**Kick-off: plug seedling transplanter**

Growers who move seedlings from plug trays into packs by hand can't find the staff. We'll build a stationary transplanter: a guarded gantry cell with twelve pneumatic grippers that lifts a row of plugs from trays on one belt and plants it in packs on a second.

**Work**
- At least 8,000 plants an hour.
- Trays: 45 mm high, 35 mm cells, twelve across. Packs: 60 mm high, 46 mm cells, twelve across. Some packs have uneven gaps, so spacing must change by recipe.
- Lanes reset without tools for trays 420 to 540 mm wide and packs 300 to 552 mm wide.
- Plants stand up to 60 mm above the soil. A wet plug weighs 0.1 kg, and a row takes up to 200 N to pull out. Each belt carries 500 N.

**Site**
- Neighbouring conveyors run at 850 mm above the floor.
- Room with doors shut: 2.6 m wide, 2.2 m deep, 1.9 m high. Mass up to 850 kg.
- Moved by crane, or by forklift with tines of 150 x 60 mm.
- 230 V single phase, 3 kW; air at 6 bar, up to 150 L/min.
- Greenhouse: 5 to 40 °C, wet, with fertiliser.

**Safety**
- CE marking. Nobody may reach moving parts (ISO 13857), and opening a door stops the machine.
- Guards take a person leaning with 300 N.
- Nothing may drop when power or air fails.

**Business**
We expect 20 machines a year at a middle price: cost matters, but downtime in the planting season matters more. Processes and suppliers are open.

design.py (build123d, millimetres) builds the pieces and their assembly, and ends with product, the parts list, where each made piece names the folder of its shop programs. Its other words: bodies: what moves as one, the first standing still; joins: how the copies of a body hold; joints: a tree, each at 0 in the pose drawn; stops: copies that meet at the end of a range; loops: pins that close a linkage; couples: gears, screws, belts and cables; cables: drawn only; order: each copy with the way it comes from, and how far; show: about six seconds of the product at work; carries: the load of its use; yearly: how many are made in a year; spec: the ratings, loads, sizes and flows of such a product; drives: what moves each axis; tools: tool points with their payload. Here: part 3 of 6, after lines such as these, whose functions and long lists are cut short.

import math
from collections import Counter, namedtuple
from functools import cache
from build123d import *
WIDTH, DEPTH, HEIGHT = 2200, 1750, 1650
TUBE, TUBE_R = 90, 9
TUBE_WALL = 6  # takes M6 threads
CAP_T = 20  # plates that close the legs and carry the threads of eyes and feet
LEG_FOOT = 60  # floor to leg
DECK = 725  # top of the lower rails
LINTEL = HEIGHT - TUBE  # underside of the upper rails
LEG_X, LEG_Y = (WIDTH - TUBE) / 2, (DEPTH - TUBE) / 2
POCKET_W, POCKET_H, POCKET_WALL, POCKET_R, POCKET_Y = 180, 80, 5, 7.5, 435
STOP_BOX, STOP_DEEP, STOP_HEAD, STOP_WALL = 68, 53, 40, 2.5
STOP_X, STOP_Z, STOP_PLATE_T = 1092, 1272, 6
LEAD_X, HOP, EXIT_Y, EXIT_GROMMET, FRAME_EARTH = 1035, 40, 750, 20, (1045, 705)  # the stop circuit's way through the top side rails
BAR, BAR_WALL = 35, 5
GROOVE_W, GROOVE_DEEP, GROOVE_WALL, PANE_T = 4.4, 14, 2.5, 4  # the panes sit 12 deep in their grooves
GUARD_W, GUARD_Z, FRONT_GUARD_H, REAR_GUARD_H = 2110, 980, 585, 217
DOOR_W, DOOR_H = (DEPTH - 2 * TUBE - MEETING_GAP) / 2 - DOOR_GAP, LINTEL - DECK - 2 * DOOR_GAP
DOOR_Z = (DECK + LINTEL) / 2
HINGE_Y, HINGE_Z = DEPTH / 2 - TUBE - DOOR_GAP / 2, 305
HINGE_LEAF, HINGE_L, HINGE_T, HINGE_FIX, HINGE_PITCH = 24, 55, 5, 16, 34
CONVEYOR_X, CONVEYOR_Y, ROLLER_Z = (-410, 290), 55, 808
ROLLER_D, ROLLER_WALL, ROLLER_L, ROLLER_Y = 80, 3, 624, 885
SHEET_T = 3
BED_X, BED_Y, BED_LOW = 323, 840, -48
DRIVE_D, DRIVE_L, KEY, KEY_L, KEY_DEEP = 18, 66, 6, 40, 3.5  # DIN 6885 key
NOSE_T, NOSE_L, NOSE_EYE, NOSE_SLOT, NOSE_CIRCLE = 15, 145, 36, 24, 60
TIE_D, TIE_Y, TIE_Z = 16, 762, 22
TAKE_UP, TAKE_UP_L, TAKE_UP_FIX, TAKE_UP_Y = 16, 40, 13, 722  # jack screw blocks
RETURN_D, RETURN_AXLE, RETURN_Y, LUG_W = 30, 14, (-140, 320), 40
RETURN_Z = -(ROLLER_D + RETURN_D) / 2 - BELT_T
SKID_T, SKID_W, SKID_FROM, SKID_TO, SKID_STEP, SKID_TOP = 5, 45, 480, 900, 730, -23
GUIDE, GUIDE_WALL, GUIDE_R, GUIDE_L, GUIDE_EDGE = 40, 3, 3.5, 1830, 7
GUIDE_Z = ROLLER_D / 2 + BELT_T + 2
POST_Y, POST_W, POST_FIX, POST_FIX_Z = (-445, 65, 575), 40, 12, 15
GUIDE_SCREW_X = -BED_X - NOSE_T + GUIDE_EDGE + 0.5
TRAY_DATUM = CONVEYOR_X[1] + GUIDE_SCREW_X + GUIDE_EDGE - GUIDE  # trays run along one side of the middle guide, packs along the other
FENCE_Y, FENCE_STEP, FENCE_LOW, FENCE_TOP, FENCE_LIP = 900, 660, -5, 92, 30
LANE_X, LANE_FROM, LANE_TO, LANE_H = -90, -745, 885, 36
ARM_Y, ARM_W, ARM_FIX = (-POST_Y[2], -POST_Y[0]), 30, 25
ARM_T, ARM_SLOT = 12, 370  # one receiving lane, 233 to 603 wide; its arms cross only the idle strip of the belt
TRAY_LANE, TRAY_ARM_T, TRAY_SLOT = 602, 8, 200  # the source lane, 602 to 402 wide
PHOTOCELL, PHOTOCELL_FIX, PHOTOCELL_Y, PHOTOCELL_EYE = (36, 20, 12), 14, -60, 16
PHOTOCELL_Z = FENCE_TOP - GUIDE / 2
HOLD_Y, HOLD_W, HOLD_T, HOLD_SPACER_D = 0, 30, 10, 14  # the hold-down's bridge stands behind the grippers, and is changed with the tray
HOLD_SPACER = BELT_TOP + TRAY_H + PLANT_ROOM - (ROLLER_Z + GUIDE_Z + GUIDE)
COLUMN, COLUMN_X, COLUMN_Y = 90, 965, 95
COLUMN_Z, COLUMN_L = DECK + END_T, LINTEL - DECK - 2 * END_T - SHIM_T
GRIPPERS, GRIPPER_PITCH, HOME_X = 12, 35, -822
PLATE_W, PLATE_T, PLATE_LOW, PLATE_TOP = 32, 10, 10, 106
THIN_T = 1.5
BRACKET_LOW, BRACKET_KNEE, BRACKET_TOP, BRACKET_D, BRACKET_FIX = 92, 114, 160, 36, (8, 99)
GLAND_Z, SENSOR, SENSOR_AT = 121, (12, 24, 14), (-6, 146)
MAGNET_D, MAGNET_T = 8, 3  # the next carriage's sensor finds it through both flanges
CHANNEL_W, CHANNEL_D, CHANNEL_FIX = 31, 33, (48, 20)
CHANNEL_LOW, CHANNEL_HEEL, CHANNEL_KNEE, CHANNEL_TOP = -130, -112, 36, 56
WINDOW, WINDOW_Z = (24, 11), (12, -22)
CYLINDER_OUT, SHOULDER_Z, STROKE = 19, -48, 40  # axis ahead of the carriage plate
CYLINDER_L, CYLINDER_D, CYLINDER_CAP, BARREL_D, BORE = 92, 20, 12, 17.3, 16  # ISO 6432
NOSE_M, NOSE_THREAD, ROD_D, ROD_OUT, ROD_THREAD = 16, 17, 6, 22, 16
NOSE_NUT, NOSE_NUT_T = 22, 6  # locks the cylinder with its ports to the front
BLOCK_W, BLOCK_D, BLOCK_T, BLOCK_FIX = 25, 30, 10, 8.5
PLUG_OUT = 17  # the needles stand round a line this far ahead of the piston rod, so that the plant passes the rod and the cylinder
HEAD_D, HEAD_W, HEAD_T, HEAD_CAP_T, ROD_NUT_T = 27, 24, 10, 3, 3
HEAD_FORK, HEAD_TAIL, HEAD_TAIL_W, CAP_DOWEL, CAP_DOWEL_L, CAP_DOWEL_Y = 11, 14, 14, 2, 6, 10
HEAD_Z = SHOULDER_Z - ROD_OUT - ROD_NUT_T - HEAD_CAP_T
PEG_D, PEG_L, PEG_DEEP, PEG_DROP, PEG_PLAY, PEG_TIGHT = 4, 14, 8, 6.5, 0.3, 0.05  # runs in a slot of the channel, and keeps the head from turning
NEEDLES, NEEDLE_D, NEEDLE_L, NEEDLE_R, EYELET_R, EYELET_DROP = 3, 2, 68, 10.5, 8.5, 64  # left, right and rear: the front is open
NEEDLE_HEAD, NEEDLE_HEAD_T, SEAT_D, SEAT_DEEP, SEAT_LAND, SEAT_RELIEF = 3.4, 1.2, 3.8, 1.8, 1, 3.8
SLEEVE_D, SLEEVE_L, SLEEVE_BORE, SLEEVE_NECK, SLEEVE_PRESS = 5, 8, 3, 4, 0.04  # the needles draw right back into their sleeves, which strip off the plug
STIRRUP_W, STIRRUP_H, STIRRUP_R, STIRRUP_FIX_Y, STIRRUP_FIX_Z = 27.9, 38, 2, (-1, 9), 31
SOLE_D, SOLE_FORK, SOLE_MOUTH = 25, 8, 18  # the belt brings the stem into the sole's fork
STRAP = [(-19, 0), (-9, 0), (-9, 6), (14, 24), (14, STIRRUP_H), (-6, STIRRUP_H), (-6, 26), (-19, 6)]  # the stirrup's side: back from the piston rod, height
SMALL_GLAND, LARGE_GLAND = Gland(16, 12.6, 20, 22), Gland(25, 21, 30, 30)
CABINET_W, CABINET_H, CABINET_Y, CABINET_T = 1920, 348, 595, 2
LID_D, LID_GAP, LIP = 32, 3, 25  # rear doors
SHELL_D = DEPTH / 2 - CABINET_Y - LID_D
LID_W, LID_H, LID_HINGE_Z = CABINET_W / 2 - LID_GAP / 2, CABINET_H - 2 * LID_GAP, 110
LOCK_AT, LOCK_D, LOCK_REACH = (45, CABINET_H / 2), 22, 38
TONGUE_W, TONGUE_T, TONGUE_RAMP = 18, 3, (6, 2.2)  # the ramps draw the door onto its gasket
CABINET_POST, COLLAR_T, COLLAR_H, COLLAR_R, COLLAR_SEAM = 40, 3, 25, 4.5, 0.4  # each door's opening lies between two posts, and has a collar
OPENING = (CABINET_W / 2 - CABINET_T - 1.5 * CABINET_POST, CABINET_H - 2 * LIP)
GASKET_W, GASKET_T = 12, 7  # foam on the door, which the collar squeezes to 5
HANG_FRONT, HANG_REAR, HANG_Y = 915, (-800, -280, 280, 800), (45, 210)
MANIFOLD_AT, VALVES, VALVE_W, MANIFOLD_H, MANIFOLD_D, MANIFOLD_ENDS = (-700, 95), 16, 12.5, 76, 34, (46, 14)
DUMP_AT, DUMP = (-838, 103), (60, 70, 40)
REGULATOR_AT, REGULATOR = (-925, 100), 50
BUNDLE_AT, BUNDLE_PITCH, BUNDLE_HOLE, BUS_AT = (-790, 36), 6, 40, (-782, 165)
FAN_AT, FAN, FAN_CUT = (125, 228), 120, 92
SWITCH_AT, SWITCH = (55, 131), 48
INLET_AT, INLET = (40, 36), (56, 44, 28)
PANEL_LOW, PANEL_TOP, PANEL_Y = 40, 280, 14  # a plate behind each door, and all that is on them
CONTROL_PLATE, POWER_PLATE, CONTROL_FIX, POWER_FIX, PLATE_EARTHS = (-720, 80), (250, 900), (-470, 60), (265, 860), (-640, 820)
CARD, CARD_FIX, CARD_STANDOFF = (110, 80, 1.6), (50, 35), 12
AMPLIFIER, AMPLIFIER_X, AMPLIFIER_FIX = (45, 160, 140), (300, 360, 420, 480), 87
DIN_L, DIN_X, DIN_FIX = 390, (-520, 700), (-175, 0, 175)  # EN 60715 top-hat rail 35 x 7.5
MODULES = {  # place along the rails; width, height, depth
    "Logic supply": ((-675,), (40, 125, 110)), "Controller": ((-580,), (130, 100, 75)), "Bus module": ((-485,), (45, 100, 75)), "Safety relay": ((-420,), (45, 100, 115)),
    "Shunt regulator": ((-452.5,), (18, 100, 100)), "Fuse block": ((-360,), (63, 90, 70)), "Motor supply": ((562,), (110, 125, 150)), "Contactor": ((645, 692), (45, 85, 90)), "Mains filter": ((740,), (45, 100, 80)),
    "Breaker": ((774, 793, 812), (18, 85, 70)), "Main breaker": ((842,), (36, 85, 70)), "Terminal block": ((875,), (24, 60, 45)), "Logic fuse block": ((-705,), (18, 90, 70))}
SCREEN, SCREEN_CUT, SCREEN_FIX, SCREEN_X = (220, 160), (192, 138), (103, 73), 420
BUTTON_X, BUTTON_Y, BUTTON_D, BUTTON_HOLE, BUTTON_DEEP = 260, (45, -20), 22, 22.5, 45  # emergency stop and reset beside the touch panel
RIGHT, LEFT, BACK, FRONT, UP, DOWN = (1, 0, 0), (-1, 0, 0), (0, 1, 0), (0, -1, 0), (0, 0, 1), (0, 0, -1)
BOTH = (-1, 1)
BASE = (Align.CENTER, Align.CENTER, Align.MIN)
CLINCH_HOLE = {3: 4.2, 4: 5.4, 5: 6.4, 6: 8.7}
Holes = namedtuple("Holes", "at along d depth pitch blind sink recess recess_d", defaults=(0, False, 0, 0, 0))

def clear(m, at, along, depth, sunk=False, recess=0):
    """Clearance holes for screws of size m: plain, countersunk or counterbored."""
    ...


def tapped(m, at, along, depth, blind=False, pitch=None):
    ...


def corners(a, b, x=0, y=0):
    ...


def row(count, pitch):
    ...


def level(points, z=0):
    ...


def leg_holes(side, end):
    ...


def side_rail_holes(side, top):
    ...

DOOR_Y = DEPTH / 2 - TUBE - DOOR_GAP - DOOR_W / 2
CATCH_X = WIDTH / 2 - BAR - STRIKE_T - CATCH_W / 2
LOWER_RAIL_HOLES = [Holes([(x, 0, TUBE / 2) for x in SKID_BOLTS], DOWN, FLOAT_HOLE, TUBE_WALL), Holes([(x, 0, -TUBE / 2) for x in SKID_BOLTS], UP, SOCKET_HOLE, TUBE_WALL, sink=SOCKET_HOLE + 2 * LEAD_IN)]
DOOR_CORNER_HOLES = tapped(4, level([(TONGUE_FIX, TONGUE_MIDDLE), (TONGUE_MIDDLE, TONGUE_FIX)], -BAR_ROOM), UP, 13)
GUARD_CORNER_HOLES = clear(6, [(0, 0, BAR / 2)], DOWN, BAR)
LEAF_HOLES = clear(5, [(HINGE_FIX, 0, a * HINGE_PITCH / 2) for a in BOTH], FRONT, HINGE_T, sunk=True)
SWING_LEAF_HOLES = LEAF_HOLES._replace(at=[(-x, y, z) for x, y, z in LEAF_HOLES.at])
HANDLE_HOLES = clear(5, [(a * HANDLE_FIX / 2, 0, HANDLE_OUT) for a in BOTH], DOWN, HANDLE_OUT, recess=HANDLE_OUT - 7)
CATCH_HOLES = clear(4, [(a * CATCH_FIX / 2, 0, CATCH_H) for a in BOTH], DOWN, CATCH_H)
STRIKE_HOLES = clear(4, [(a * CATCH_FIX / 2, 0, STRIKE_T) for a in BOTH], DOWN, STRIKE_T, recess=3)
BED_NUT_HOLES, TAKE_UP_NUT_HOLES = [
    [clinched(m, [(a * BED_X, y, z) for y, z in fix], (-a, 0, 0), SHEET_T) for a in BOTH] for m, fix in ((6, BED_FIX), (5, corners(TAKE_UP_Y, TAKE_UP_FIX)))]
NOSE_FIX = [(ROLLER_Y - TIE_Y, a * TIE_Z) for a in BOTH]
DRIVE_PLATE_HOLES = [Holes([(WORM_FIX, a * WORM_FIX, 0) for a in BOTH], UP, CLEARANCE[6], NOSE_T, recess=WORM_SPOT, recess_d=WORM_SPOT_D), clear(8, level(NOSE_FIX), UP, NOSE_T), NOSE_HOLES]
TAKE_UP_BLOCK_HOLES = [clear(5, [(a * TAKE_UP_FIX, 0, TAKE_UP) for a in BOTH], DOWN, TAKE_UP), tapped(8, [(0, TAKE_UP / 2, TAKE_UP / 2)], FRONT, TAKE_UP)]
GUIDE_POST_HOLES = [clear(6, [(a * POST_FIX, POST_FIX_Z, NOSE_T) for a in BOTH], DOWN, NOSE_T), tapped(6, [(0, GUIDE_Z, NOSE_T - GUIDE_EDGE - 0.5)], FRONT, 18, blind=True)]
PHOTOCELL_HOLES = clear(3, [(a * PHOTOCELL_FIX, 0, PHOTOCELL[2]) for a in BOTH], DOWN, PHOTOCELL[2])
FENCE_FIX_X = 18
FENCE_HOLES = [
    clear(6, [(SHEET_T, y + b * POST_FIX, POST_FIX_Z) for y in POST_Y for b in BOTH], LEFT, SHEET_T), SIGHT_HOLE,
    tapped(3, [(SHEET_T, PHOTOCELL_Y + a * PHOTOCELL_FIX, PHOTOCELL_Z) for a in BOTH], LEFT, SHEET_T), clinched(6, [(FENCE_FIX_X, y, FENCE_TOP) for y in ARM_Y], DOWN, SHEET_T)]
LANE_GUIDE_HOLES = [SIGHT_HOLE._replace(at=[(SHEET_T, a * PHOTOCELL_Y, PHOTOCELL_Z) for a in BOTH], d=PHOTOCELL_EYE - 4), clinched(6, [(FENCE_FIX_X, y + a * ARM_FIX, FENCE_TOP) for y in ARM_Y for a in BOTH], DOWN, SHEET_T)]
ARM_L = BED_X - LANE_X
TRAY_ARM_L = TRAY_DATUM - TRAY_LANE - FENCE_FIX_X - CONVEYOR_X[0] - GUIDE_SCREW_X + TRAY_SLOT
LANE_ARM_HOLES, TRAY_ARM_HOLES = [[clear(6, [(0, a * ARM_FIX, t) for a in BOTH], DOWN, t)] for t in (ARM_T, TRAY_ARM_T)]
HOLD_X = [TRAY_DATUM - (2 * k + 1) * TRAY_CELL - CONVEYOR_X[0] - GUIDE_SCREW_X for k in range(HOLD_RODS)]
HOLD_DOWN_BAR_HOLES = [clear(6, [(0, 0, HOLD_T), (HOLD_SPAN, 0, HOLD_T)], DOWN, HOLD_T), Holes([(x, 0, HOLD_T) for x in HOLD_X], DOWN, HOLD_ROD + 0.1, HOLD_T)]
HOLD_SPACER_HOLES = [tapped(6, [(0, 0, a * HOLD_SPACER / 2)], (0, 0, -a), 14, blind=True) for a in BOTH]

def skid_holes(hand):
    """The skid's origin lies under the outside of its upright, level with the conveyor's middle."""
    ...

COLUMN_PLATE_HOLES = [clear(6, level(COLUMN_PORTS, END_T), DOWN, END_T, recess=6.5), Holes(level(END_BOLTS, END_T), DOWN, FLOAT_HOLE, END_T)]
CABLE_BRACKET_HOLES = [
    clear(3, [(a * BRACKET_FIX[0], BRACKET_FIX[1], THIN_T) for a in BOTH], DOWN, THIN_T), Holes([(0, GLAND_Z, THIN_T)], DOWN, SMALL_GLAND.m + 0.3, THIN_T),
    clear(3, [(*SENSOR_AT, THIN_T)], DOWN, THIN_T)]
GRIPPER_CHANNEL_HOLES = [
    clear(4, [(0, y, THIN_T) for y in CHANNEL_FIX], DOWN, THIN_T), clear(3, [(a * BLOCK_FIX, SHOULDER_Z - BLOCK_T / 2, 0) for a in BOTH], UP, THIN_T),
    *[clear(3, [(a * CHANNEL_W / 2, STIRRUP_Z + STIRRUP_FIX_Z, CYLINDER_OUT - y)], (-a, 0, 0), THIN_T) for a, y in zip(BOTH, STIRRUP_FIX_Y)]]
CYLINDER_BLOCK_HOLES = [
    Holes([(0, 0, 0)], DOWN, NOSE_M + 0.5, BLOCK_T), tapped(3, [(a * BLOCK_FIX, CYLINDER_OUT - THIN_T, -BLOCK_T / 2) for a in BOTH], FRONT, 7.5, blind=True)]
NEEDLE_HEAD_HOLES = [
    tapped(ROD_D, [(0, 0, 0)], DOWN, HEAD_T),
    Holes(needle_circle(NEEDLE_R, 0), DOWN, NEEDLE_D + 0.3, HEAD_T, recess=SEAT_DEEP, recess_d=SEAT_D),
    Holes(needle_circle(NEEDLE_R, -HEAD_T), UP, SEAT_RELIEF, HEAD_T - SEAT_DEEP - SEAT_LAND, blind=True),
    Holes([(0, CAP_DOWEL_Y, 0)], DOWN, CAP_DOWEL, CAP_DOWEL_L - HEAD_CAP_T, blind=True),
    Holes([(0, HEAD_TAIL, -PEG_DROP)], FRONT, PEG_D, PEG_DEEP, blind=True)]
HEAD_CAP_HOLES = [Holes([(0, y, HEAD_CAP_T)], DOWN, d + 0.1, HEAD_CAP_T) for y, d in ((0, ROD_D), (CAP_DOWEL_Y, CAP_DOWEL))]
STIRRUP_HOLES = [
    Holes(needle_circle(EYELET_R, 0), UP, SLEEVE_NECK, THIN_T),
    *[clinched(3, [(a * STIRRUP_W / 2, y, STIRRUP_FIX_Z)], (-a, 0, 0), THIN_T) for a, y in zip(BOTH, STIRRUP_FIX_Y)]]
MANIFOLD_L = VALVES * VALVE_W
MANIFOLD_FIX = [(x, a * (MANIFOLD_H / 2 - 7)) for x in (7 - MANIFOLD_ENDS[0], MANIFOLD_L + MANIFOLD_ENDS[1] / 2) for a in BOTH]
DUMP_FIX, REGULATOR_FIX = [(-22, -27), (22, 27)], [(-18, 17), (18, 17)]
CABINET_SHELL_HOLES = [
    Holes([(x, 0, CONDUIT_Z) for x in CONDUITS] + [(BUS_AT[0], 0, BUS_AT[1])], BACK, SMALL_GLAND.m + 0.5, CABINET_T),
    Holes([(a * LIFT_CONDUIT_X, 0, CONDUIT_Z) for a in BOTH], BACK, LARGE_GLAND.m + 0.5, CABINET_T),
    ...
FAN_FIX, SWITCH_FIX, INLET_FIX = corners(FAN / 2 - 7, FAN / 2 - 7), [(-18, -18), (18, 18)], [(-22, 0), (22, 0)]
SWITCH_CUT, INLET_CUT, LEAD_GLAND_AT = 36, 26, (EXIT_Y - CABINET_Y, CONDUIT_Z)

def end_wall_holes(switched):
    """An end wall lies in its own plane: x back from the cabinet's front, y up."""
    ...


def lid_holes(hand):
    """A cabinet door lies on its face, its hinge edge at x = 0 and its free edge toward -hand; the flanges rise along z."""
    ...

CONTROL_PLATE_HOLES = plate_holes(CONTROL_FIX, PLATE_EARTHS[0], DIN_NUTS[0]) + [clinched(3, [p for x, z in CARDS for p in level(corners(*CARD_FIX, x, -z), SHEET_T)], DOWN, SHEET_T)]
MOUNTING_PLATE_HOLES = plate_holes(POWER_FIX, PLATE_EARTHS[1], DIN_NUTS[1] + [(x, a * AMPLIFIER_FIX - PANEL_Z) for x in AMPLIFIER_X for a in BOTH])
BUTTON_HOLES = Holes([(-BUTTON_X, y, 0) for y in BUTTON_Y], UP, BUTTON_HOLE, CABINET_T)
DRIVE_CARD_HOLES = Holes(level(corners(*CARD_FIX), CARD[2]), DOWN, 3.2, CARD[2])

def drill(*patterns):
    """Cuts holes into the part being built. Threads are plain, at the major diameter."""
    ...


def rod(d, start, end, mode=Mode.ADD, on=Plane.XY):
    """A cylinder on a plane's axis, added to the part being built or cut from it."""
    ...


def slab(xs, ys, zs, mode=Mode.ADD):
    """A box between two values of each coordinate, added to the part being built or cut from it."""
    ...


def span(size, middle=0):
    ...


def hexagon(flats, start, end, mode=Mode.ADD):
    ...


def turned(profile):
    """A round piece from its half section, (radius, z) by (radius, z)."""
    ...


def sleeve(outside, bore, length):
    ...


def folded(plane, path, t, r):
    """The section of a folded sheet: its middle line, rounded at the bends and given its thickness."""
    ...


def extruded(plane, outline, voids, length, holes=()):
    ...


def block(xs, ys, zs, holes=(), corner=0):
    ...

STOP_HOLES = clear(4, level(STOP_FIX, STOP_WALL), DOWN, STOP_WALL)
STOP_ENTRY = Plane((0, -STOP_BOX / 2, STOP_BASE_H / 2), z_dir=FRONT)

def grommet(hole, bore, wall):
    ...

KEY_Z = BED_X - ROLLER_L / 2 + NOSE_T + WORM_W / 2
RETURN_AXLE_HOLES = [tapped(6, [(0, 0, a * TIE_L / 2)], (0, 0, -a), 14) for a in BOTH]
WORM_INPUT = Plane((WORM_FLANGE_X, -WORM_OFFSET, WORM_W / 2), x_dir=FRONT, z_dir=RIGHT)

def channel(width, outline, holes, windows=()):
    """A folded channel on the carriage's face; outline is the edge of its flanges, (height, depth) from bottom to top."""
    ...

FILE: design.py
def make_cable_bracket():
    return channel(PLATE_W, [(BRACKET_LOW, 14), (BRACKET_KNEE, BRACKET_D), (BRACKET_TOP, BRACKET_D)], CABLE_BRACKET_HOLES)


def make_gripper_channel():
    with BuildPart() as piece:
        add(channel(CHANNEL_W, [(CHANNEL_LOW, 14), (CHANNEL_HEEL, CHANNEL_D), (CHANNEL_KNEE, CHANNEL_D), (CHANNEL_TOP, 14)], GRIPPER_CHANNEL_HOLES, WINDOW_Z))
        with BuildSketch():
            with Locations((0, HEAD_Z - PEG_DROP - STROKE / 2)):
                SlotCenterToCenter(STROKE + 4, PEG_D + PEG_PLAY, rotation=90)
        extrude(amount=THIN_T, mode=Mode.SUBTRACT)
    return piece.part


SENSOR_HOLES = clear(3, [(0, 0, SENSOR[2])], DOWN, SENSOR[2])


def make_home_sensor():
    return block(span(SENSOR[0]), span(SENSOR[1]), (0, SENSOR[2]), [SENSOR_HOLES], 1.5)


def make_home_magnet():
    return turned([(0, 0), (MAGNET_D / 2, 0), (MAGNET_D / 2, MAGNET_T), (0, MAGNET_T)])


GLAND_THREAD, GLAND_NUT_T = 8, 4


def gland(size):
    with BuildPart() as fitting:
        rod(size.m, -GLAND_THREAD, 0)
        hexagon(size.flats, 0, 5)
        rod(size.flats - 1, 5, size.length)
        chamfer(fitting.edges().group_by(Axis.Z)[-1], 1.5)
        rod(size.bore, -GLAND_THREAD, size.length, Mode.SUBTRACT)
    return fitting.part


def nut(m, flats, height):
    with BuildPart() as piece:
        hexagon(flats, 0, height)
        rod(m, 0, height, Mode.SUBTRACT)
    return piece.part


def make_carriage_gland():
    return gland(SMALL_GLAND)


def make_carriage_gland_nut():
    return nut(SMALL_GLAND.m, SMALL_GLAND.flats, GLAND_NUT_T)


PORTS = tapped(5, [(0, -CYLINDER_D / 2, z) for z in (CYLINDER_CAP / 2, CYLINDER_L - CYLINDER_CAP / 2)], BACK, 5)
FITTING_L = 12


def make_cylinder():
    with BuildPart() as body:
        rod(NOSE_M, -NOSE_THREAD, 0)
        chamfer(body.edges().group_by(Axis.Z)[0], 0.9)
        rod(BARREL_D, 0, CYLINDER_L)
        rod(CYLINDER_D, 0, CYLINDER_CAP)
        rod(CYLINDER_D, CYLINDER_L - CYLINDER_CAP, CYLINDER_L)
        rod(NOSE_M, CYLINDER_L, CYLINDER_L + CYLINDER_CAP)  # rear mounting boss
        chamfer(body.edges().group_by(Axis.Z)[-1], 0.9)
        rod(BORE, CYLINDER_CAP, CYLINDER_L - CYLINDER_CAP, Mode.SUBTRACT)
        rod(ROD_D + 0.1, -NOSE_THREAD, CYLINDER_CAP, Mode.SUBTRACT)
        drill(PORTS)
    return body.part


def make_nose_nut():
    return nut(NOSE_M, NOSE_NUT, NOSE_NUT_T)


def make_piston_rod():
    with BuildPart() as piston:
        rod(ROD_D, -ROD_OUT - ROD_THREAD, CYLINDER_CAP + STROKE)
        chamfer(piston.edges().group_by(Axis.Z)[0], 0.6)
        rod(BORE - 0.1, CYLINDER_CAP + STROKE, CYLINDER_L - CYLINDER_CAP)
    return piston.part


def make_air_fitting():
    with BuildPart() as fitting:
        rod(5, -3.5, 0)
        hexagon(8, 0, 4)
        rod(8, 4, FITTING_L)
        rod(2, -3.5, 2, Mode.SUBTRACT)
        rod(4.1, 2, FITTING_L, Mode.SUBTRACT)
    return fitting.part


def make_cylinder_block():
    back = CYLINDER_OUT - THIN_T
    return block(span(BLOCK_W), (back - BLOCK_D, back), (-BLOCK_T, 0), CYLINDER_BLOCK_HOLES)


def head_outline():
    """Round about the plant and forked toward the front, with a tail for the piston rod and the peg."""
    with BuildSketch() as outline:
        with Locations((0, -PLUG_OUT)):
            Circle(HEAD_D / 2)
            Rectangle(HEAD_W, 2 * HEAD_D, mode=Mode.INTERSECT)
        with Locations((0, (HEAD_TAIL - PLUG_OUT) / 2)):
            RectangleRounded(HEAD_TAIL_W, HEAD_TAIL + PLUG_OUT, 3)
        with Locations((0, -PLUG_OUT - HEAD_D / 2)):
            SlotCenterToCenter(HEAD_D, HEAD_FORK, rotation=90, mode=Mode.SUBTRACT)
        fillet(outline.vertices().group_by(Axis.Y)[0], 1)
    return outline.sketch


def make_needle_head():
    with BuildPart() as head:
        extrude(head_outline(), amount=HEAD_T, dir=DOWN)
        drill(*NEEDLE_HEAD_HOLES)
    return head.part


def make_head_cap():
    with BuildPart() as cap:
        extrude(head_outline(), amount=HEAD_CAP_T, dir=UP)
        drill(*HEAD_CAP_HOLES)
    return cap.part


def make_guide_peg():
    with BuildPart() as peg:
        rod(PEG_D + PEG_TIGHT, -PEG_DEEP, PEG_L - PEG_DEEP)
        chamfer(peg.edges().filter_by(GeomType.CIRCLE), 0.3)
    return peg.part


NEEDLE_POINT = [(0.55, -NEEDLE_L), (NEEDLE_D / 2, 3 - NEEDLE_L)]  # blunt, to spare the roots


def make_needle():
    return turned([(0, -NEEDLE_L), *NEEDLE_POINT, (NEEDLE_D / 2, 0), (NEEDLE_HEAD / 2, 0), (NEEDLE_HEAD / 2, NEEDLE_HEAD_T), (0, NEEDLE_HEAD_T)])


def make_stirrup():
    x, flat, front = (STIRRUP_W - THIN_T) / 2, STIRRUP_W - 2 * (THIN_T + STIRRUP_R), -PLUG_OUT - SOLE_D / 2
    section = folded(Plane.XZ, [(-x, STIRRUP_H), (-x, THIN_T / 2), (x, THIN_T / 2), (x, STIRRUP_H)], THIN_T, STIRRUP_R)
    with BuildPart() as stirrup:
        extrude(section, amount=STIRRUP_W, both=True)
        with BuildSketch(Plane.YZ) as side:
            Polygon(*STRAP, align=None)
            fillet(side.vertices().filter_by(lambda v: v.Y > 0), 3)
        extrude(side.sketch, amount=STIRRUP_W, both=True, mode=Mode.INTERSECT)
        with BuildSketch() as sole:
            with Locations((0, -PLUG_OUT)):
                Circle(SOLE_D / 2)
                Rectangle(flat, 2 * SOLE_D, mode=Mode.INTERSECT)
        extrude(sole.sketch, amount=THIN_T)
        with BuildSketch() as fork:
            with Locations((0, front)):
                SlotCenterToCenter(SOLE_D, SOLE_FORK, rotation=90)
            Polygon((-SOLE_MOUTH / 2, front), (SOLE_MOUTH / 2, front), (0, front + SOLE_MOUTH / 2), align=None)
        extrude(fork.sketch, amount=THIN_T, mode=Mode.SUBTRACT)
        drill(*STIRRUP_HOLES)
    return stirrup.part


SLEEVE_OUTSIDE = [((SLEEVE_NECK + SLEEVE_PRESS) / 2 - 0.2, THIN_T), ((SLEEVE_NECK + SLEEVE_PRESS) / 2, THIN_T - 0.2), ((SLEEVE_NECK + SLEEVE_PRESS) / 2, 0), (SLEEVE_D / 2, 0), (SLEEVE_D / 2, -SLEEVE_L)]


def make_needle_sleeve():
    return turned([(SLEEVE_BORE / 2, -SLEEVE_L), *SLEEVE_OUTSIDE[::-1], (SLEEVE_BORE / 2, THIN_T)])


# Cabinet

def make_cabinet_shell():
    near, far, top = CABINET_T / 2, SHELL_D - CABINET_T / 2, CABINET_H - CABINET_T / 2
    section = folded(Plane.YZ, [(far, LIP), (far, near), (near, near), (near, top), (far, top), (far, CABINET_H - LIP)], CABINET_T, CABINET_T)
    with BuildPart() as shell:
        extrude(section, amount=CABINET_W / 2, both=True)
        drill(*CABINET_SHELL_HOLES)
    return shell.part


def end_wall(switched):
    with BuildPart() as wall:
        with BuildSketch():
            with Locations((SHELL_D / 2, CABINET_H / 2)):
                RectangleRounded(SHELL_D - 2 * CABINET_T, CABINET_H - 2 * CABINET_T, CABINET_T + 0.5)
                Rectangle(SHELL_D / 2, CABINET_H - 2 * LIP - 1, align=(Align.MIN, Align.CENTER))
            with Locations(FAN_AT):
                RectangleRounded(FAN_CUT, FAN_CUT, 2, mode=Mode.SUBTRACT)
        extrude(amount=CABINET_T)
        drill(*end_wall_holes(switched))
    return wall.part


def make_switch_wall():
    return end_wall(True)


def make_outlet_wall():
    return end_wall(False)


def make_cabinet_post():
    return block(span(CABINET_POST), span(OPENING[1]), (0, CABINET_T))


def round_opening(width, height):
    """A band of that width on the collar's middle line."""
    with BuildPart() as band:
        with BuildSketch():
            for grow, mode in ((COLLAR_T + width, Mode.ADD), (COLLAR_T - width, Mode.SUBTRACT)):
                RectangleRounded(OPENING[0] + grow, OPENING[1] + grow, max(COLLAR_R + grow / 2, 1), mode=mode)
        extrude(amount=height)
    return band.part


def make_door_collar():
    with BuildPart() as collar:
        add(round_opening(COLLAR_T, COLLAR_H))
        slab(span(COLLAR_SEAM), (-OPENING[1], 0), (0, COLLAR_H), Mode.SUBTRACT)  # its ends meet at the bottom
    return collar.part


def make_door_gasket():
    return round_opening(GASKET_W, GASKET_T)


def lid(hand):
    t, bend = CABINET_T / 2, 2 * CABINET_T + 0.5
    pan = lambda plane, half, middle: folded(plane, [(middle + a * (half - t), z) for a, z in ((-1, LID_D), (-1, t), (1, t), (1, LID_D))], CABINET_T, CABINET_T)
    across, upright = pan(Plane.XZ, LID_W / 2, -hand * LID_W / 2), pan(Plane.YZ.offset(-hand * LID_W / 2), LID_H / 2, 0)
    with BuildPart() as door:
        extrude(across, amount=LID_H / 2 - bend, both=True)
        extrude(upright, amount=LID_W / 2 - bend, both=True)
        if hand > 0:
            slab(span(SCREEN_CUT[0], -SCREEN_X), span(SCREEN_CUT[1]), (0, CABINET_T), Mode.SUBTRACT)
            drill(BUTTON_HOLES)
        drill(*lid_holes(hand))
    return door.part


def make_panel_door():
    return lid(1)


def make_plain_door():
    return lid(-1)


def make_lock_barrel():
    return turned([(5.05, -5), (12, -5), (14, 0), (LOCK_D / 2, 0), (LOCK_D / 2, LID_D), (5.05, LID_D), (5.05, 8), (7.1, 8), (7.1, 2), (5.05, 2)])


def make_lock_nut():
    return nut(LOCK_D, 27, GLAND_NUT_T)


def make_lock_spindle():
    with BuildPart() as spindle:
        rod(10, -5, LID_D + CABINET_T)
        rod(14, 2.1, 7.9)
        slab(span(7), span(7), (LID_D, LID_D + CABINET_T + 3))
        slab(span(2.5), span(10), (-5, -1), Mode.SUBTRACT)  # for the key
    return spindle.part


def make_lock_tongue():
    with BuildPart() as tongue:
        with BuildSketch():
            with Locations((0, 9)):
                RectangleRounded(TONGUE_W, LOCK_REACH + 9, 5, align=(Align.CENTER, Align.MAX))
            Rectangle(7, 7, mode=Mode.SUBTRACT)
        extrude(amount=TONGUE_T)
        with BuildSketch(Plane.XZ.offset(LOCK_D / 2)):
            Polygon((TONGUE_W / 2 - TONGUE_RAMP[0], 0), (TONGUE_W / 2, 0), (TONGUE_W / 2, TONGUE_RAMP[1]), align=None)
            mirror(about=Plane.YZ)
        extrude(amount=LOCK_REACH, mode=Mode.SUBTRACT)
    return tongue.part


BEZEL_T = 6
SCREEN_HOLES = clear(4, level(corners(*SCREEN_FIX), BEZEL_T), DOWN, BEZEL_T)
FAN_HOLES, SWITCH_HOLES, INLET_HOLES = [clear(4, level(fix, BEZEL_T), DOWN, BEZEL_T) for fix in (FAN_FIX, SWITCH_FIX, INLET_FIX)]


def make_touch_panel():
    with BuildPart() as screen:
        add(block(span(SCREEN[0]), span(SCREEN[1]), (0, BEZEL_T), [SCREEN_HOLES], 6))
        slab(span(SCREEN_CUT[0] - 2), span(SCREEN_CUT[1] - 2), (-LID_D, 0))
        slab(span(155), span(88), (BEZEL_T - 1, BEZEL_T), Mode.SUBTRACT)
    return screen.part


def panel_button():
    """The bezel of a 22 mm button, and its barrel with the contact blocks."""
    return turned([(0, -BUTTON_DEEP), (BUTTON_D / 2, -BUTTON_DEEP), (BUTTON_D / 2, 0), (15, 0), (15, 10), (0, 10)])


def make_panel_stop():
    with BuildPart() as button:
        add(panel_button())
        rod(BUTTON_D, 10, 20)
        rod(STOP_HEAD, 20, 39)
        fillet(button.edges().group_by(Axis.Z)[-1], 9)
    return button.part


def make_reset_button():
    with BuildPart() as button:
        add(panel_button())
        rod(BUTTON_D, 10, 12)
    return button.part


def grille(deep):
    with BuildPart() as vent:
        add(block(span(FAN), span(FAN), (0, BEZEL_T), [FAN_HOLES], 4))
        slab(span(FAN_CUT - 3), span(FAN_CUT - 3), (-deep, 0))
        rod(FAN_CUT - 9, -deep, 0, Mode.SUBTRACT)
        for y in row(8, 11):
            slab(span(FAN_CUT - 8), span(6, y), (0, BEZEL_T), Mode.SUBTRACT)
        if deep > BEZEL_T * 2:  # the fan's motor and blades
            rod(34, -deep, -deep + 25)
            with Locations((0, 0, 12 - deep)), PolarLocations(28, 7):
                Box(30, 18, 1.5, rotation=(35, 0, 0))
    return vent.part


def make_filter_fan():
    return grille(45)


def make_outlet_filter():
    return grille(12)


def make_main_switch():
    with BuildPart() as switch:
        add(block(span(SWITCH), span(SWITCH), (0, BEZEL_T), [SWITCH_HOLES], 4))
        rod(SWITCH_CUT - 1, -55, 0)
    return switch.part


def make_switch_knob():
    with BuildPart() as knob:
        rod(38, 0, 14)
        add(block(span(12), span(44), (0, 32), corner=4))
    return knob.part


def make_mains_inlet():
    with BuildPart() as inlet:
        add(block(span(INLET[0]), span(INLET[1]), (0, BEZEL_T), [INLET_HOLES], 4))
        add(block(span(32), span(INLET[1]), (0, INLET[2]), corner=5))
        rod(INLET_CUT - 1, -20, 0)
        rod(24, BEZEL_T, INLET[2], Mode.SUBTRACT)
        with PolarLocations(7, 3, 90):
            Cylinder(2, INLET[2] - 6, align=BASE)
    return inlet.part


def make_cabinet_gland():
    return gland(SMALL_GLAND)


def make_lead_gland():
    return gland(SMALL_GLAND)


def make_cabinet_gland_nut():
    return nut(SMALL_GLAND.m, SMALL_GLAND.flats, GLAND_NUT_T)


def make_conduit_fitting():
    return gland(LARGE_GLAND)


def make_conduit_nut():
    return nut(LARGE_GLAND.m, LARGE_GLAND.flats, GLAND_NUT_T)


VALVE_BASE_T, VALVE_PORT_Y, VALVE_PORT_H, AIR_TUBE = 4, (8, -6), 3, 4
CLAMP_VALVES = (VALVES - 2, VALVES - 1)
SPARE_PORTS = [(valve, port) for valve in range(GRIPPERS, VALVES) for port in (0, 1) if port or valve not in CLAMP_VALVES]
AIR_INLET, SECOND_INLET, INLET_PORT = (-16, 2), (-8, 26), 8
VALVE_X = [(k + 0.5) * VALVE_W for k in range(VALVES)]
MANIFOLD_HOLES = clear(4, level(MANIFOLD_FIX, MANIFOLD_D), DOWN, MANIFOLD_D)
DUMP_HOLES, REGULATOR_HOLES = clear(4, level(DUMP_FIX, DUMP[2]), DOWN, DUMP[2]), clear(4, level(REGULATOR_FIX, REGULATOR), DOWN, REGULATOR)


BUNDLE_LINES = [AIR_TUBE] * (2 * GRIPPERS + len(CLAMP_VALVES)) + [3, 3]  # air tubes, and the dump valve's two leads
BUNDLE = sorted(((BUNDLE_PITCH * (i + j / 2), BUNDLE_PITCH * j * math.sin(math.pi / 3)) for i in range(-4, 5) for j in range(-3, 4)), key=lambda p: round(math.hypot(*p), 1))

def make_tube_bush():
    with BuildPart() as bush:
        add(grommet(BUNDLE_HOLE, 0, CABINET_T))
        drill(*[Holes([(*spot, 2)], DOWN, d, CABINET_T + 4) for spot, d in zip(BUNDLE, BUNDLE_LINES)])
    return bush.part


def make_valve_base():
    with BuildPart() as base:
        slab((-MANIFOLD_ENDS[0], MANIFOLD_L + MANIFOLD_ENDS[1]), span(MANIFOLD_H), (0, MANIFOLD_D))
        slab((0, MANIFOLD_L), span(MANIFOLD_H), (VALVE_BASE_T, MANIFOLD_D), Mode.SUBTRACT)
        rod(14, MANIFOLD_D, MANIFOLD_D + 6, on=Plane((*AIR_INLET, 0)))
        rod(INLET_PORT, MANIFOLD_D - 10, MANIFOLD_D, Mode.SUBTRACT, Plane((*SECOND_INLET, 0)))
        drill(MANIFOLD_HOLES)
    return base.part


def make_valve_bank():
    with BuildPart() as bank:
        slab((0, MANIFOLD_L), span(MANIFOLD_H - 2), (VALVE_BASE_T, MANIFOLD_D - 2))
        with Locations(*[(x, 0, VALVE_BASE_T) for x in VALVE_X]):
            Box(VALVE_W - 0.8, MANIFOLD_H, MANIFOLD_D - VALVE_BASE_T, align=BASE)
        with Locations(*[(x, y, MANIFOLD_D) for x in VALVE_X for y in VALVE_PORT_Y]):
            Cylinder(4, VALVE_PORT_H, align=BASE)
            Cylinder(AIR_TUBE / 2, VALVE_PORT_H, align=BASE, mode=Mode.SUBTRACT)
    return bank.part


def make_blanking_plug():
    return turned([(0, 0), (AIR_TUBE / 2, 0), (AIR_TUBE / 2, VALVE_PORT_H), (3, VALVE_PORT_H), (3, 10), (0, 10)])


def make_inlet_plug():
    return turned([(0, -10), (INLET_PORT / 2, -10), (INLET_PORT / 2, 0), (7, 0), (7, 8), (2.5, 8), (2.5, 4), (0, 4)])


def make_dump_valve():
    with BuildPart() as valve:
        add(block(span(DUMP[0]), span(DUMP[1]), (0, DUMP[2]), [DUMP_HOLES], 4))
        rod(16, DUMP[2], DUMP[2] + 10, on=Plane((8, 0, 0)))  # outlet
    return valve.part


def make_filter_regulator():
    upright = Plane((0, 0, REGULATOR / 2), z_dir=BACK)
    with BuildPart() as unit:
        add(block(span(REGULATOR), span(REGULATOR), (0, REGULATOR), [REGULATOR_HOLES], 4))
        rod(32, 0, 48, on=upright)  # setting knob
        rod(36, -90, 0, on=upright)  # bowl
        rod(8, -102, 0, on=upright)  # drain
        rod(34, REGULATOR, REGULATOR + 14, on=Plane((0, -5, 0)))  # gauge
        rod(18, 0, REGULATOR / 2 + 14, on=Plane((0, 0, REGULATOR / 2), z_dir=LEFT))
        rod(11.4, REGULATOR / 2, REGULATOR / 2 + 14, Mode.SUBTRACT, Plane((0, 0, REGULATOR / 2), z_dir=LEFT))  # G1/4 inlet
    return unit.part


def make_mounting_plate():
    return block(POWER_PLATE, (-PANEL_TOP, -PANEL_LOW), (0, SHEET_T), MOUNTING_PLATE_HOLES, 5)


def make_control_plate():
    return block(CONTROL_PLATE, (-PANEL_TOP, -PANEL_LOW), (0, SHEET_T), CONTROL_PLATE_HOLES, 5)


def make_drive_card():
    return block(span(CARD[0]), span(CARD[1]), (0, CARD[2]), [DRIVE_CARD_HOLES])


AMPLIFIER_FOOT, AMPLIFIER_PLUGS = 3, row(4, 38)
AMPLIFIER_HOLES = clear(5, [(0, a * AMPLIFIER_FIX, AMPLIFIER_FOOT) for a in BOTH], DOWN, AMPLIFIER_FOOT)


def make_servo_drive():
    w, h, d = AMPLIFIER
    with BuildPart() as drive:
        add(block(span(w), span(2 * AMPLIFIER_FIX + 14), (0, AMPLIFIER_FOOT), [AMPLIFIER_HOLES]))
        slab(span(w), span(h), (0, d - 10))
        for z in row(7, 12):  # heat sink
            slab((w / 2 - 10, w / 2), span(h), span(7, 55 + z), Mode.SUBTRACT)
        for y in AMPLIFIER_PLUGS:  # bus; 24 V and safe torque off; motor; mains
            slab(span(16), span(30, y), (0, d))
    return drive.part


DIN_W, DIN_WEB, DIN_H, DIN_T = 35, 27, 7.5, 1
DIN_HOLES = clear(5, [(x, 0, DIN_T) for x in DIN_FIX], DOWN, DIN_T)


def make_din_rail():
    half = [(DIN_WEB / 2, 0), (DIN_WEB / 2, DIN_H - DIN_T), (DIN_W / 2, DIN_H - DIN_T), (DIN_W / 2, DIN_H), (DIN_WEB / 2 - DIN_T, DIN_H), (DIN_WEB / 2 - DIN_T, DIN_T)]
    return extruded(Plane.YZ, half + [(-y, z) for y, z in reversed(half)], [], DIN_L, [DIN_HOLES])


def make_module(name):
    """Control gear that clips over the top-hat rail's lips; its terminals lie on the two shoulders."""
    w, h, d = MODULES[name][1]
    lip = DIN_W / 2
    with BuildPart() as module:
        slab(span(w), span(h), (0, d - 14))
        slab(span(w), span(h - 30), (0, d))
        for a in BOTH:
            with BuildSketch(Plane.YZ) as clip:
                Polygon(*[(a * y, z) for y, z in ((lip, 0), (lip, -DIN_T), (lip - 0.5, -DIN_T), (lip + 0.5, -4), (lip + 1.5, -4), (lip + 1.5, 0))][::a], align=None)
            extrude(clip.sketch, amount=w / 2, both=True)
        with Locations(*[(x, a * (h / 2 - 7), d - 14) for x in row(min(int(w // 9), 8), 9) for a in BOTH]):
            Cylinder(2.5, 6, mode=Mode.SUBTRACT)
    return module.part


# Standard fasteners

CAP_HEAD = {3: 5.5, 4: 7, 5: 8.5, 6: 10, 8: 13, 12: 18}
BUTTON_HEAD = {3: 5.7, 4: 7.6, 5: 9.5, 6: 10.5, 8: 14}
FLANGE_HEAD = {6: (14.2, 1.1, 10, 6.6), 8: (18, 1.2, 13, 8.1)}  # flange, its edge, flats, height
NUT = {("ISO10511", 3): (5.5, 4), ("ISO4032", 5): (8, 4.7), ("ISO4035", 6): (10, 3), ("ISO4035", 12): (18, 6), ("ISO4032", 12): (18, 10.8)}
CLINCH_BODY = {3: (6.3, 1.5), 4: (7.9, 2), 5: (8.7, 2), 6: (11, 4)}


@cache
def make_fastener(name):
    if name.startswith("ISO2338"):
        d, length = map(int, name.split()[1].split("x"))
        return turned([(0, 0), (d / 2, 0), (d / 2, length), (0, length)])
    standard, size = name.split(" M")
    m, length = [int(v) for v in (size + "x0").split("x")[:2]]
    if (standard, m) in NUT:
        return nut(m, *NUT[standard, m])
    if standard == "ISO7089":
        return sleeve(2 * m, m + 1, 2.5)
    if standard == "STANDOFF":
        return sleeve(CLINCH_HOLE[m], m, length)
    if standard == "CLINCH":
        (d, h), shank = CLINCH_BODY[m], CLINCH_HOLE[m] / 2
        return turned([(m / 2, -0.9), (shank, -0.9), (shank, 0), (d / 2, 0), (d / 2, h), (m / 2, h)])
    if standard == "STUD":
        return turned([(0, 0), (m / 2, 0), (m / 2, length), (0, length)])
    with BuildPart() as screw:
        rod(m, -length, 0)
        if standard == "ISO4762":
            rod(CAP_HEAD[m], 0, m)
            hexagon(0.8 * m, m / 2, m, Mode.SUBTRACT)
        elif standard == "ISO7380":
            Cone(BUTTON_HEAD[m] / 2, 0.42 * m, 0.55 * m, align=BASE)
            hexagon(0.62 * m, 0.2 * m, 0.55 * m, Mode.SUBTRACT)
        elif standard == "DIN6921":
            flange, edge, flats, height = FLANGE_HEAD[m]
            rod(flange, 0, edge)
            hexagon(flats, edge, height)
        elif standard == "ISO10642":
            Cone(m / 2, 1.12 * m, 0.62 * m, align=(Align.CENTER, Align.CENTER, Align.MAX))
            hexagon(0.62 * m, -0.4 * m, 0, Mode.SUBTRACT)
        else:
            hexagon(m / 2, -m / 2, 0, Mode.SUBTRACT)
    return screw.part


# Where the copies stand

AT = {}
FASTENERS = {}


def at(origin=(0, 0, 0), z=UP, x=None):
    return Plane(origin, x_dir=x, z_dir=z).location


def within(units, *places):
    return [unit * place for unit in units for place in places]


def seats(places, *patterns, back=0):
    """Where screws bear in the holes of placed pieces, or that far in front of the holes' mouths."""
    return within(places, *[at(Vector(p) + Vector(h.along) * (h.recess - back), -Vector(h.along)) for h in patterns for p in h.at])


def behind(places, *patterns):
    """Where nuts stand on the far side of the holes of placed pieces."""
    return within(places, *[at(Vector(p) + Vector(h.along) * h.depth, h.along) for h in patterns for p in h.at])


def fasten(name, standard, places):
    AT[name], FASTENERS[name] = places, standard


# Frame
CORNERS = corners(LEG_X, LEG_Y)
LOWER, UPPER = DECK - TUBE / 2, HEIGHT - TUBE / 2
LEGS = ["Front left leg", "Rear left leg", "Front right leg", "Rear right leg"]
AT.update({name: [Pos(x, y)] for name, (x, y) in zip(LEGS, CORNERS)})
AT["Lower rail"] = [Pos(0, a * LEG_Y, LOWER) for a in BOTH]
AT["Front top rail"], AT["Rear top rail"] = [[Pos(0, a * LEG_Y, UPPER)] for a in BOTH]
AT["Left lower rail"], AT["Right lower rail"] = [[Pos(a * LEG_X, 0, LOWER)] for a in BOTH]
AT["Left top rail"], AT["Right top rail"] = [[Pos(a * LEG_X, 0, UPPER)] for a in BOTH]
AT["Fork pocket"] = [Pos(0, a * POCKET_Y, DECK - TUBE - POCKET_H / 2) for a in BOTH]
AT["Top cap"] = [Pos(x, y, HEIGHT - CAP_T) for x, y in CORNERS]
AT["Foot cap"] = [Pos(x, y, LEG_FOOT) for x, y in CORNERS]
AT["Cabinet hanger"] = [at((a * (WIDTH / 2 - TUBE), CABINET_Y + HANG_Y[0], LINTEL), x=(-a, 0, 0)) for a in BOTH]
AT["Foot pad"] = AT["Foot stud"] = [Pos(x, y) for x, y in CORNERS]
fasten("Foot nut", "ISO4035 M12", [at((x, y, LEG_FOOT), DOWN) for x, y in CORNERS])
AT["Lifting eye"] = [Pos(x, y, HEIGHT) * Rot(Z=30) for x, y in CORNERS]
AT["Stop plate"] = [at((a * STOP_X, -DEPTH / 2, STOP_Z), FRONT, RIGHT) for a in BOTH]
AT["Stop box"] = AT["Stop lid"] = AT["Stop button"] = within(AT["Stop plate"], Pos(Z=STOP_PLATE_T))
AT["Stop gland"] = within(AT["Stop box"], STOP_ENTRY.location)
fasten("Stop box screw", "ISO7380 M4x8", seats(AT["Stop box"], STOP_HOLES))
AT["Grommet"], AT["Exit grommet"] = [], []
for s, side, upright in zip(BOTH, ("Left", "Right"), LEGS[::2]):
    AT["Grommet"] += seats(AT[upright], *leg_holes(s, -1)[2:]) + seats(AT[f"{side} top rail"], side_rail_holes(s, True)[2])
    AT["Exit grommet"] += seats(AT[f"{side} top rail"], side_rail_holes(s, True)[3])
fasten("Frame earth screw", "ISO7380 M6x8", [at((*FRAME_EARTH, LINTEL), DOWN)])


# Guards and doors; their frames lie in the pane's middle, y up and z outward
def frame_corners(w, h):
    return [Pos(a * (w - BAR) / 2, b * (h - BAR) / 2) * Rot(Z=90 * k) for k, (a, b) in enumerate(((-1, -1), (1, -1), (1, 1), (-1, 1)))]


def frame_bar(a, b, size):
    """The bar on side (a, b) of a frame, with its groove toward the pane."""
    return at((a * (size - BAR) / 2, b * (size - BAR) / 2, 0), (-b, a, 0), (-a, -b, 0))


GUARD_HEIGHTS = (FRONT_GUARD_H, REAR_GUARD_H)
GUARDS = [at((0, a * (DEPTH + BAR) / 2, GUARD_Z + h / 2), (0, a, 0), (-a, 0, 0)) for a, h in zip(BOTH, GUARD_HEIGHTS)]
AT["Guard bar"] = [guard * frame_bar(0, b, h) for guard, h in zip(GUARDS, GUARD_HEIGHTS) for b in BOTH]
AT["Front guard stile"], AT["Rear guard stile"] = [[guard * frame_bar(a, 0, GUARD_W) for a in BOTH] for guard in GUARDS]
AT["Guard corner"] = [guard * place for guard, h in zip(GUARDS, GUARD_HEIGHTS) for place in frame_corners(GUARD_W, h)]
AT["Front pane"], AT["Rear pane"] = [[guard * Pos(Z=-PANE_T / 2)] for guard in GUARDS]
fasten("Guard screw", "ISO7380 M6x45", seats(AT["Guard corner"], GUARD_CORNER_HOLES))
DOOR_SIDES = [(1, 1), (-1, -1), (1, -1), (-1, 1)]  # side and end; the first two have the handles
DOORS = [at((s * (WIDTH - BAR) / 2, e * DOOR_Y, DOOR_Z), (s, 0, 0), (0, s, 0)) for s, e in DOOR_SIDES]
AT["Door head"], AT["Door sill"] = within(DOORS, frame_bar(0, 1, DOOR_H)), within(DOORS, frame_bar(0, -1, DOOR_H))
AT["Hinge stile"] = [door * frame_bar(s * e, 0, DOOR_W) for door, (s, e) in zip(DOORS, DOOR_SIDES)]
AT["Handle stile"], AT["Meeting stile"] = within(DOORS[:2], frame_bar(-1, 0, DOOR_W)), within(DOORS[2:], frame_bar(1, 0, DOOR_W))
AT["Door corner"] = within(DOORS, *frame_corners(DOOR_W, DOOR_H))
fasten("Corner screw", "ISO7380 M4x16", seats(AT["Door corner"], DOOR_CORNER_HOLES, back=BAR_WALL))
AT["Door pane"] = within(DOORS, Pos(Z=-PANE_T / 2))
AT.update({f"{name} tape": AT[f"{name} pane"] for name in ("Front", "Rear", "Door")})
AT["Handle"] = within(AT["Handle stile"], at((0, BAR / 2, 0), BACK, UP))
fasten("Handle screw", "ISO4762 M5x12", seats(AT["Handle"], HANDLE_HOLES))
AT["Door strike"] = within(AT["Door head"], at((0, -BAR / 2, 0), FRONT, UP))
fasten("Strike screw", "ISO7380 M4x10", seats(AT["Door strike"], STRIKE_HOLES))
AT["Door catch"] = [at((s * CATCH_X, e * DOOR_Y, LINTEL), DOWN, BACK) for s, e in DOOR_SIDES]
fasten("Catch screw", "ISO4762 M4x30", seats(AT["Door catch"], CATCH_HOLES))
CABINET = Pos(0, CABINET_Y, LINTEL - CABINET_H)
HINGES = [at((s * (WIDTH / 2 + HINGE_T), e * HINGE_Y, DOOR_Z + a * HINGE_Z), (0, 0, -e * s), (0, e, 0)) for s, e in DOOR_SIDES for a in BOTH]
HINGES += [CABINET * at((s * (CABINET_W / 2 + HINGE_T), SHELL_D, CABINET_H / 2 + a * LID_HINGE_Z), (0, 0, s), FRONT) for s in (1, -1) for a in BOTH]
AT["Hinge leaf"] = AT["Swing leaf"] = HINGES
fasten("Leaf screw", "ISO10642 M5x10", seats(HINGES, LEAF_HOLES))
fasten("Swing leaf screw", "ISO10642 M5x10", seats(HINGES, SWING_LEAF_HOLES))

# Conveyors: the source belt is driven at its front left, the receiving belt at its rear right
CONVEYORS = [Pos(x, CONVEYOR_Y, ROLLER_Z) for x in CONVEYOR_X]
TURNED = [conveyor * Rot(Z=turn) for conveyor, turn in zip(CONVEYORS, (180, 0))]


def roller_end(side, end, x):
    return at((side * x, end * ROLLER_Y, 0), (side, 0, 0), (0, -end, 0))


ENDS = [(1, 1), (-1, 1), (1, -1), (-1, -1)]  # side and end: the driven roller's first, its gearbox side foremost
AT["Conveyor bed"] = AT["Conveyor belt"] = CONVEYORS
fasten("Bed nut", "CLINCH M6", behind(CONVEYORS, *BED_NUT_HOLES))
fasten("Take-up nut", "CLINCH M5", behind(TURNED, *[holes._replace(at=holes.at[:2]) for holes in TAKE_UP_NUT_HOLES]))
AT["Roller tube"] = within(TURNED, *[roller_end(1, end, -ROLLER_L / 2) for end in (1, -1)])
AT["Drive stub"], AT["Roller stub"] = [within(TURNED, *[roller_end(*e, ROLLER_L / 2) for e in ends]) for ends in (ENDS[:1], ENDS[1:])]
AT["Drive plate"], AT["Bearing plate"] = [within(TURNED, *[roller_end(*e, BED_X) for e in ends]) for ends in (ENDS[:2], ENDS[2:])]
AT["Roller inner ring"] = AT["Roller outer ring"] = within(TURNED, *[roller_end(*e, BED_X) for e in ENDS])
for name, standard in (("Drive plate", "ISO7380"), ("Bearing plate", "DIN6921")):
    fasten(f"{name} screw", f"{standard} M8x30", within(AT[name], *[Pos(x, y, NOSE_T) for x, y in NOSE_FIX]))
AT["Tie bar"] = within(CONVEYORS, *[at((0, y, z), RIGHT) for y, z in corners(TIE_Y, TIE_Z)])
AT["Drive key"] = within(AT["Drive stub"], at((DRIVE_D / 2 - KEY_DEEP, 0, KEY_Z), RIGHT, UP))
AT["Worm gearbox"] = AT["Worm output"] = within(AT["Drive plate"][::2], Pos(Z=NOSE_T))
AT["Belt motor"] = within(AT["Worm gearbox"], WORM_INPUT.location * Rot(Z=-90))
fasten("Gearbox bolt", "DIN6921 M6x20", seats(AT["Drive plate"][::2], DRIVE_PLATE_HOLES[0]))
AT["Take-up block"] = within(TURNED, *[at((a * BED_X, -TAKE_UP_Y, 0), (a, 0, 0), (0, 0, -a)) for a in BOTH])
fasten("Take-up screw", "ISO4762 M5x25", seats(AT["Take-up block"], TAKE_UP_BLOCK_HOLES[0]))
JACK_L = 40
fasten("Jack screw", f"ISO4762 M8x{JACK_L}", seats(AT["Take-up block"], TAKE_UP_BLOCK_HOLES[1], back=JACK_L - (ROLLER_Y - NOSE_L - TAKE_UP_Y) - TAKE_UP / 2))
AT["Return axle"] = AT["Return roller"] = within(CONVEYORS, *[at((0, y, RETURN_Z), RIGHT) for y in RETURN_Y])
fasten("Return screw", "ISO7380 M6x12", seats(AT["Return axle"], *RETURN_AXLE_HOLES, back=SHEET_T))
AT["Right skid"] = AT["Left skid"] = within(CONVEYORS, *[Rot(Z=turn) * Pos(BED_X + SKID_T, 0, DECK - ROLLER_Z) for turn in (0, 180)])
fasten("Skid screw", "ISO7380 M6x12", seats(AT["Right skid"], skid_holes(1)[0], skid_holes(-1)[0]))
fasten("Right skid nut", "CLINCH M6", seats(AT["Right skid"], skid_holes(1)[1]))
fasten("Left skid nut", "CLINCH M6", seats(AT["Left skid"], skid_holes(-1)[1]))
fasten("Skid bolt", "DIN6921 M6x16", seats(AT["Lower rail"], LOWER_RAIL_HOLES[0]._replace(along=UP), back=TUBE_WALL))
AT["Guide post"] = within(CONVEYORS, *[at((-BED_X, y, 0), LEFT, FRONT) for y in POST_Y])
fasten("Post screw", "ISO7380 M6x25", seats(AT["Guide post"], GUIDE_POST_HOLES[0]))
AT["Source guide"], AT["Middle guide"] = [[c * Pos(GUIDE_SCREW_X, 0, GUIDE_Z + GUIDE / 2) * Rot(Y=turn) * Pos(GUIDE / 2 - GUIDE_EDGE)] for c, turn in zip(CONVEYORS, (0, 180))]
AT["Guide plug"] = within(AT["Source guide"] + AT["Middle guide"], *[at((0, a * GUIDE_L / 2, 0), (0, a, 0), RIGHT) for a in BOTH])
GUIDE_TOPS = [within([c], *[Pos(GUIDE_SCREW_X, y, GUIDE_Z + GUIDE) for y in POST_Y]) for c in CONVEYORS]
fasten("Guide screw", "ISO7380 M6x50", GUIDE_TOPS[0][1:2] + GUIDE_TOPS[1])
AT["Hold-down spacer"] = within(CONVEYORS, Pos(GUIDE_SCREW_X, HOLD_Y, GUIDE_Z + GUIDE + HOLD_SPACER / 2))
fasten("Spacer screw", "ISO7380 M6x50", seats(AT["Hold-down spacer"], HOLD_SPACER_HOLES[0], back=GUIDE))
AT["Hold-down bar"] = within(AT["Hold-down spacer"][:1], Pos(Z=HOLD_SPACER / 2))
AT["Hold-down rod"] = within(AT["Hold-down bar"], *[Pos(x, 0, HOLD_T) for x in HOLD_X])
fasten("Hold-down screw", "ISO4762 M6x20", seats(AT["Hold-down bar"], HOLD_DOWN_BAR_HOLES[0]))
AT["Fence"] = [CONVEYORS[1] * Pos(BED_X)]
AT["Lane guide"] = [Pos(TRAY_DATUM - TRAY_LANE, CONVEYOR_Y, ROLLER_Z + GUIDE_Z + GUIDE - FENCE_TOP) * Rot(Z=180), CONVEYORS[1] * Pos(LANE_X)]
fasten("Fence screw", "ISO7380 M6x10", seats(AT["Fence"], FENCE_HOLES[0]))
fasten("Fence nut", "CLINCH M6", behind(AT["Fence"], FENCE_HOLES[-1]))
fasten("Lane nut", "CLINCH M6", behind(AT["Lane guide"], LANE_GUIDE_HOLES[-1]))
AT["Tray arm"], AT["Lane arm"] = [within([guide], *[Pos(FENCE_FIX_X, y, FENCE_TOP) for y in ARM_Y]) for guide in AT["Lane guide"]]
fasten("Tray screw", "ISO7380 M6x16", seats(AT["Tray arm"], *TRAY_ARM_HOLES))
fasten("Lane screw", "ISO7380 M6x20", seats(AT["Lane arm"], *LANE_ARM_HOLES))
AT["Star knob"], AT["Lane knob"] = within(AT["Tray arm"], Pos(TRAY_ARM_L - TRAY_SLOT, 0, TRAY_ARM_T)), within(AT["Lane arm"], Pos(ARM_L, 0, ARM_T))
AT["Photocell"] = [AT["Source guide"][0] * at((-GUIDE / 2, PHOTOCELL_Y, 0), LEFT, BACK), AT["Fence"][0] * at((SHEET_T, PHOTOCELL_Y, PHOTOCELL_Z), RIGHT, BACK)]
fasten("Photocell screw", "ISO4762 M3x16", seats(AT["Photocell"], PHOTOCELL_HOLES))

# Lift: two equal columns, half a turn apart
COLUMNS = [at((a * COLUMN_X, COLUMN_Y, COLUMN_Z), x=(-a, 0, 0)) for a in BOTH]
AT["Column"] = COLUMNS
AT["Column plate"] = within(COLUMNS, at(z=DOWN, x=RIGHT), Pos(Z=COLUMN_L))
fasten("Column screw", "ISO4762 M6x20", seats(AT["Column plate"], COLUMN_PLATE_HOLES[0]))
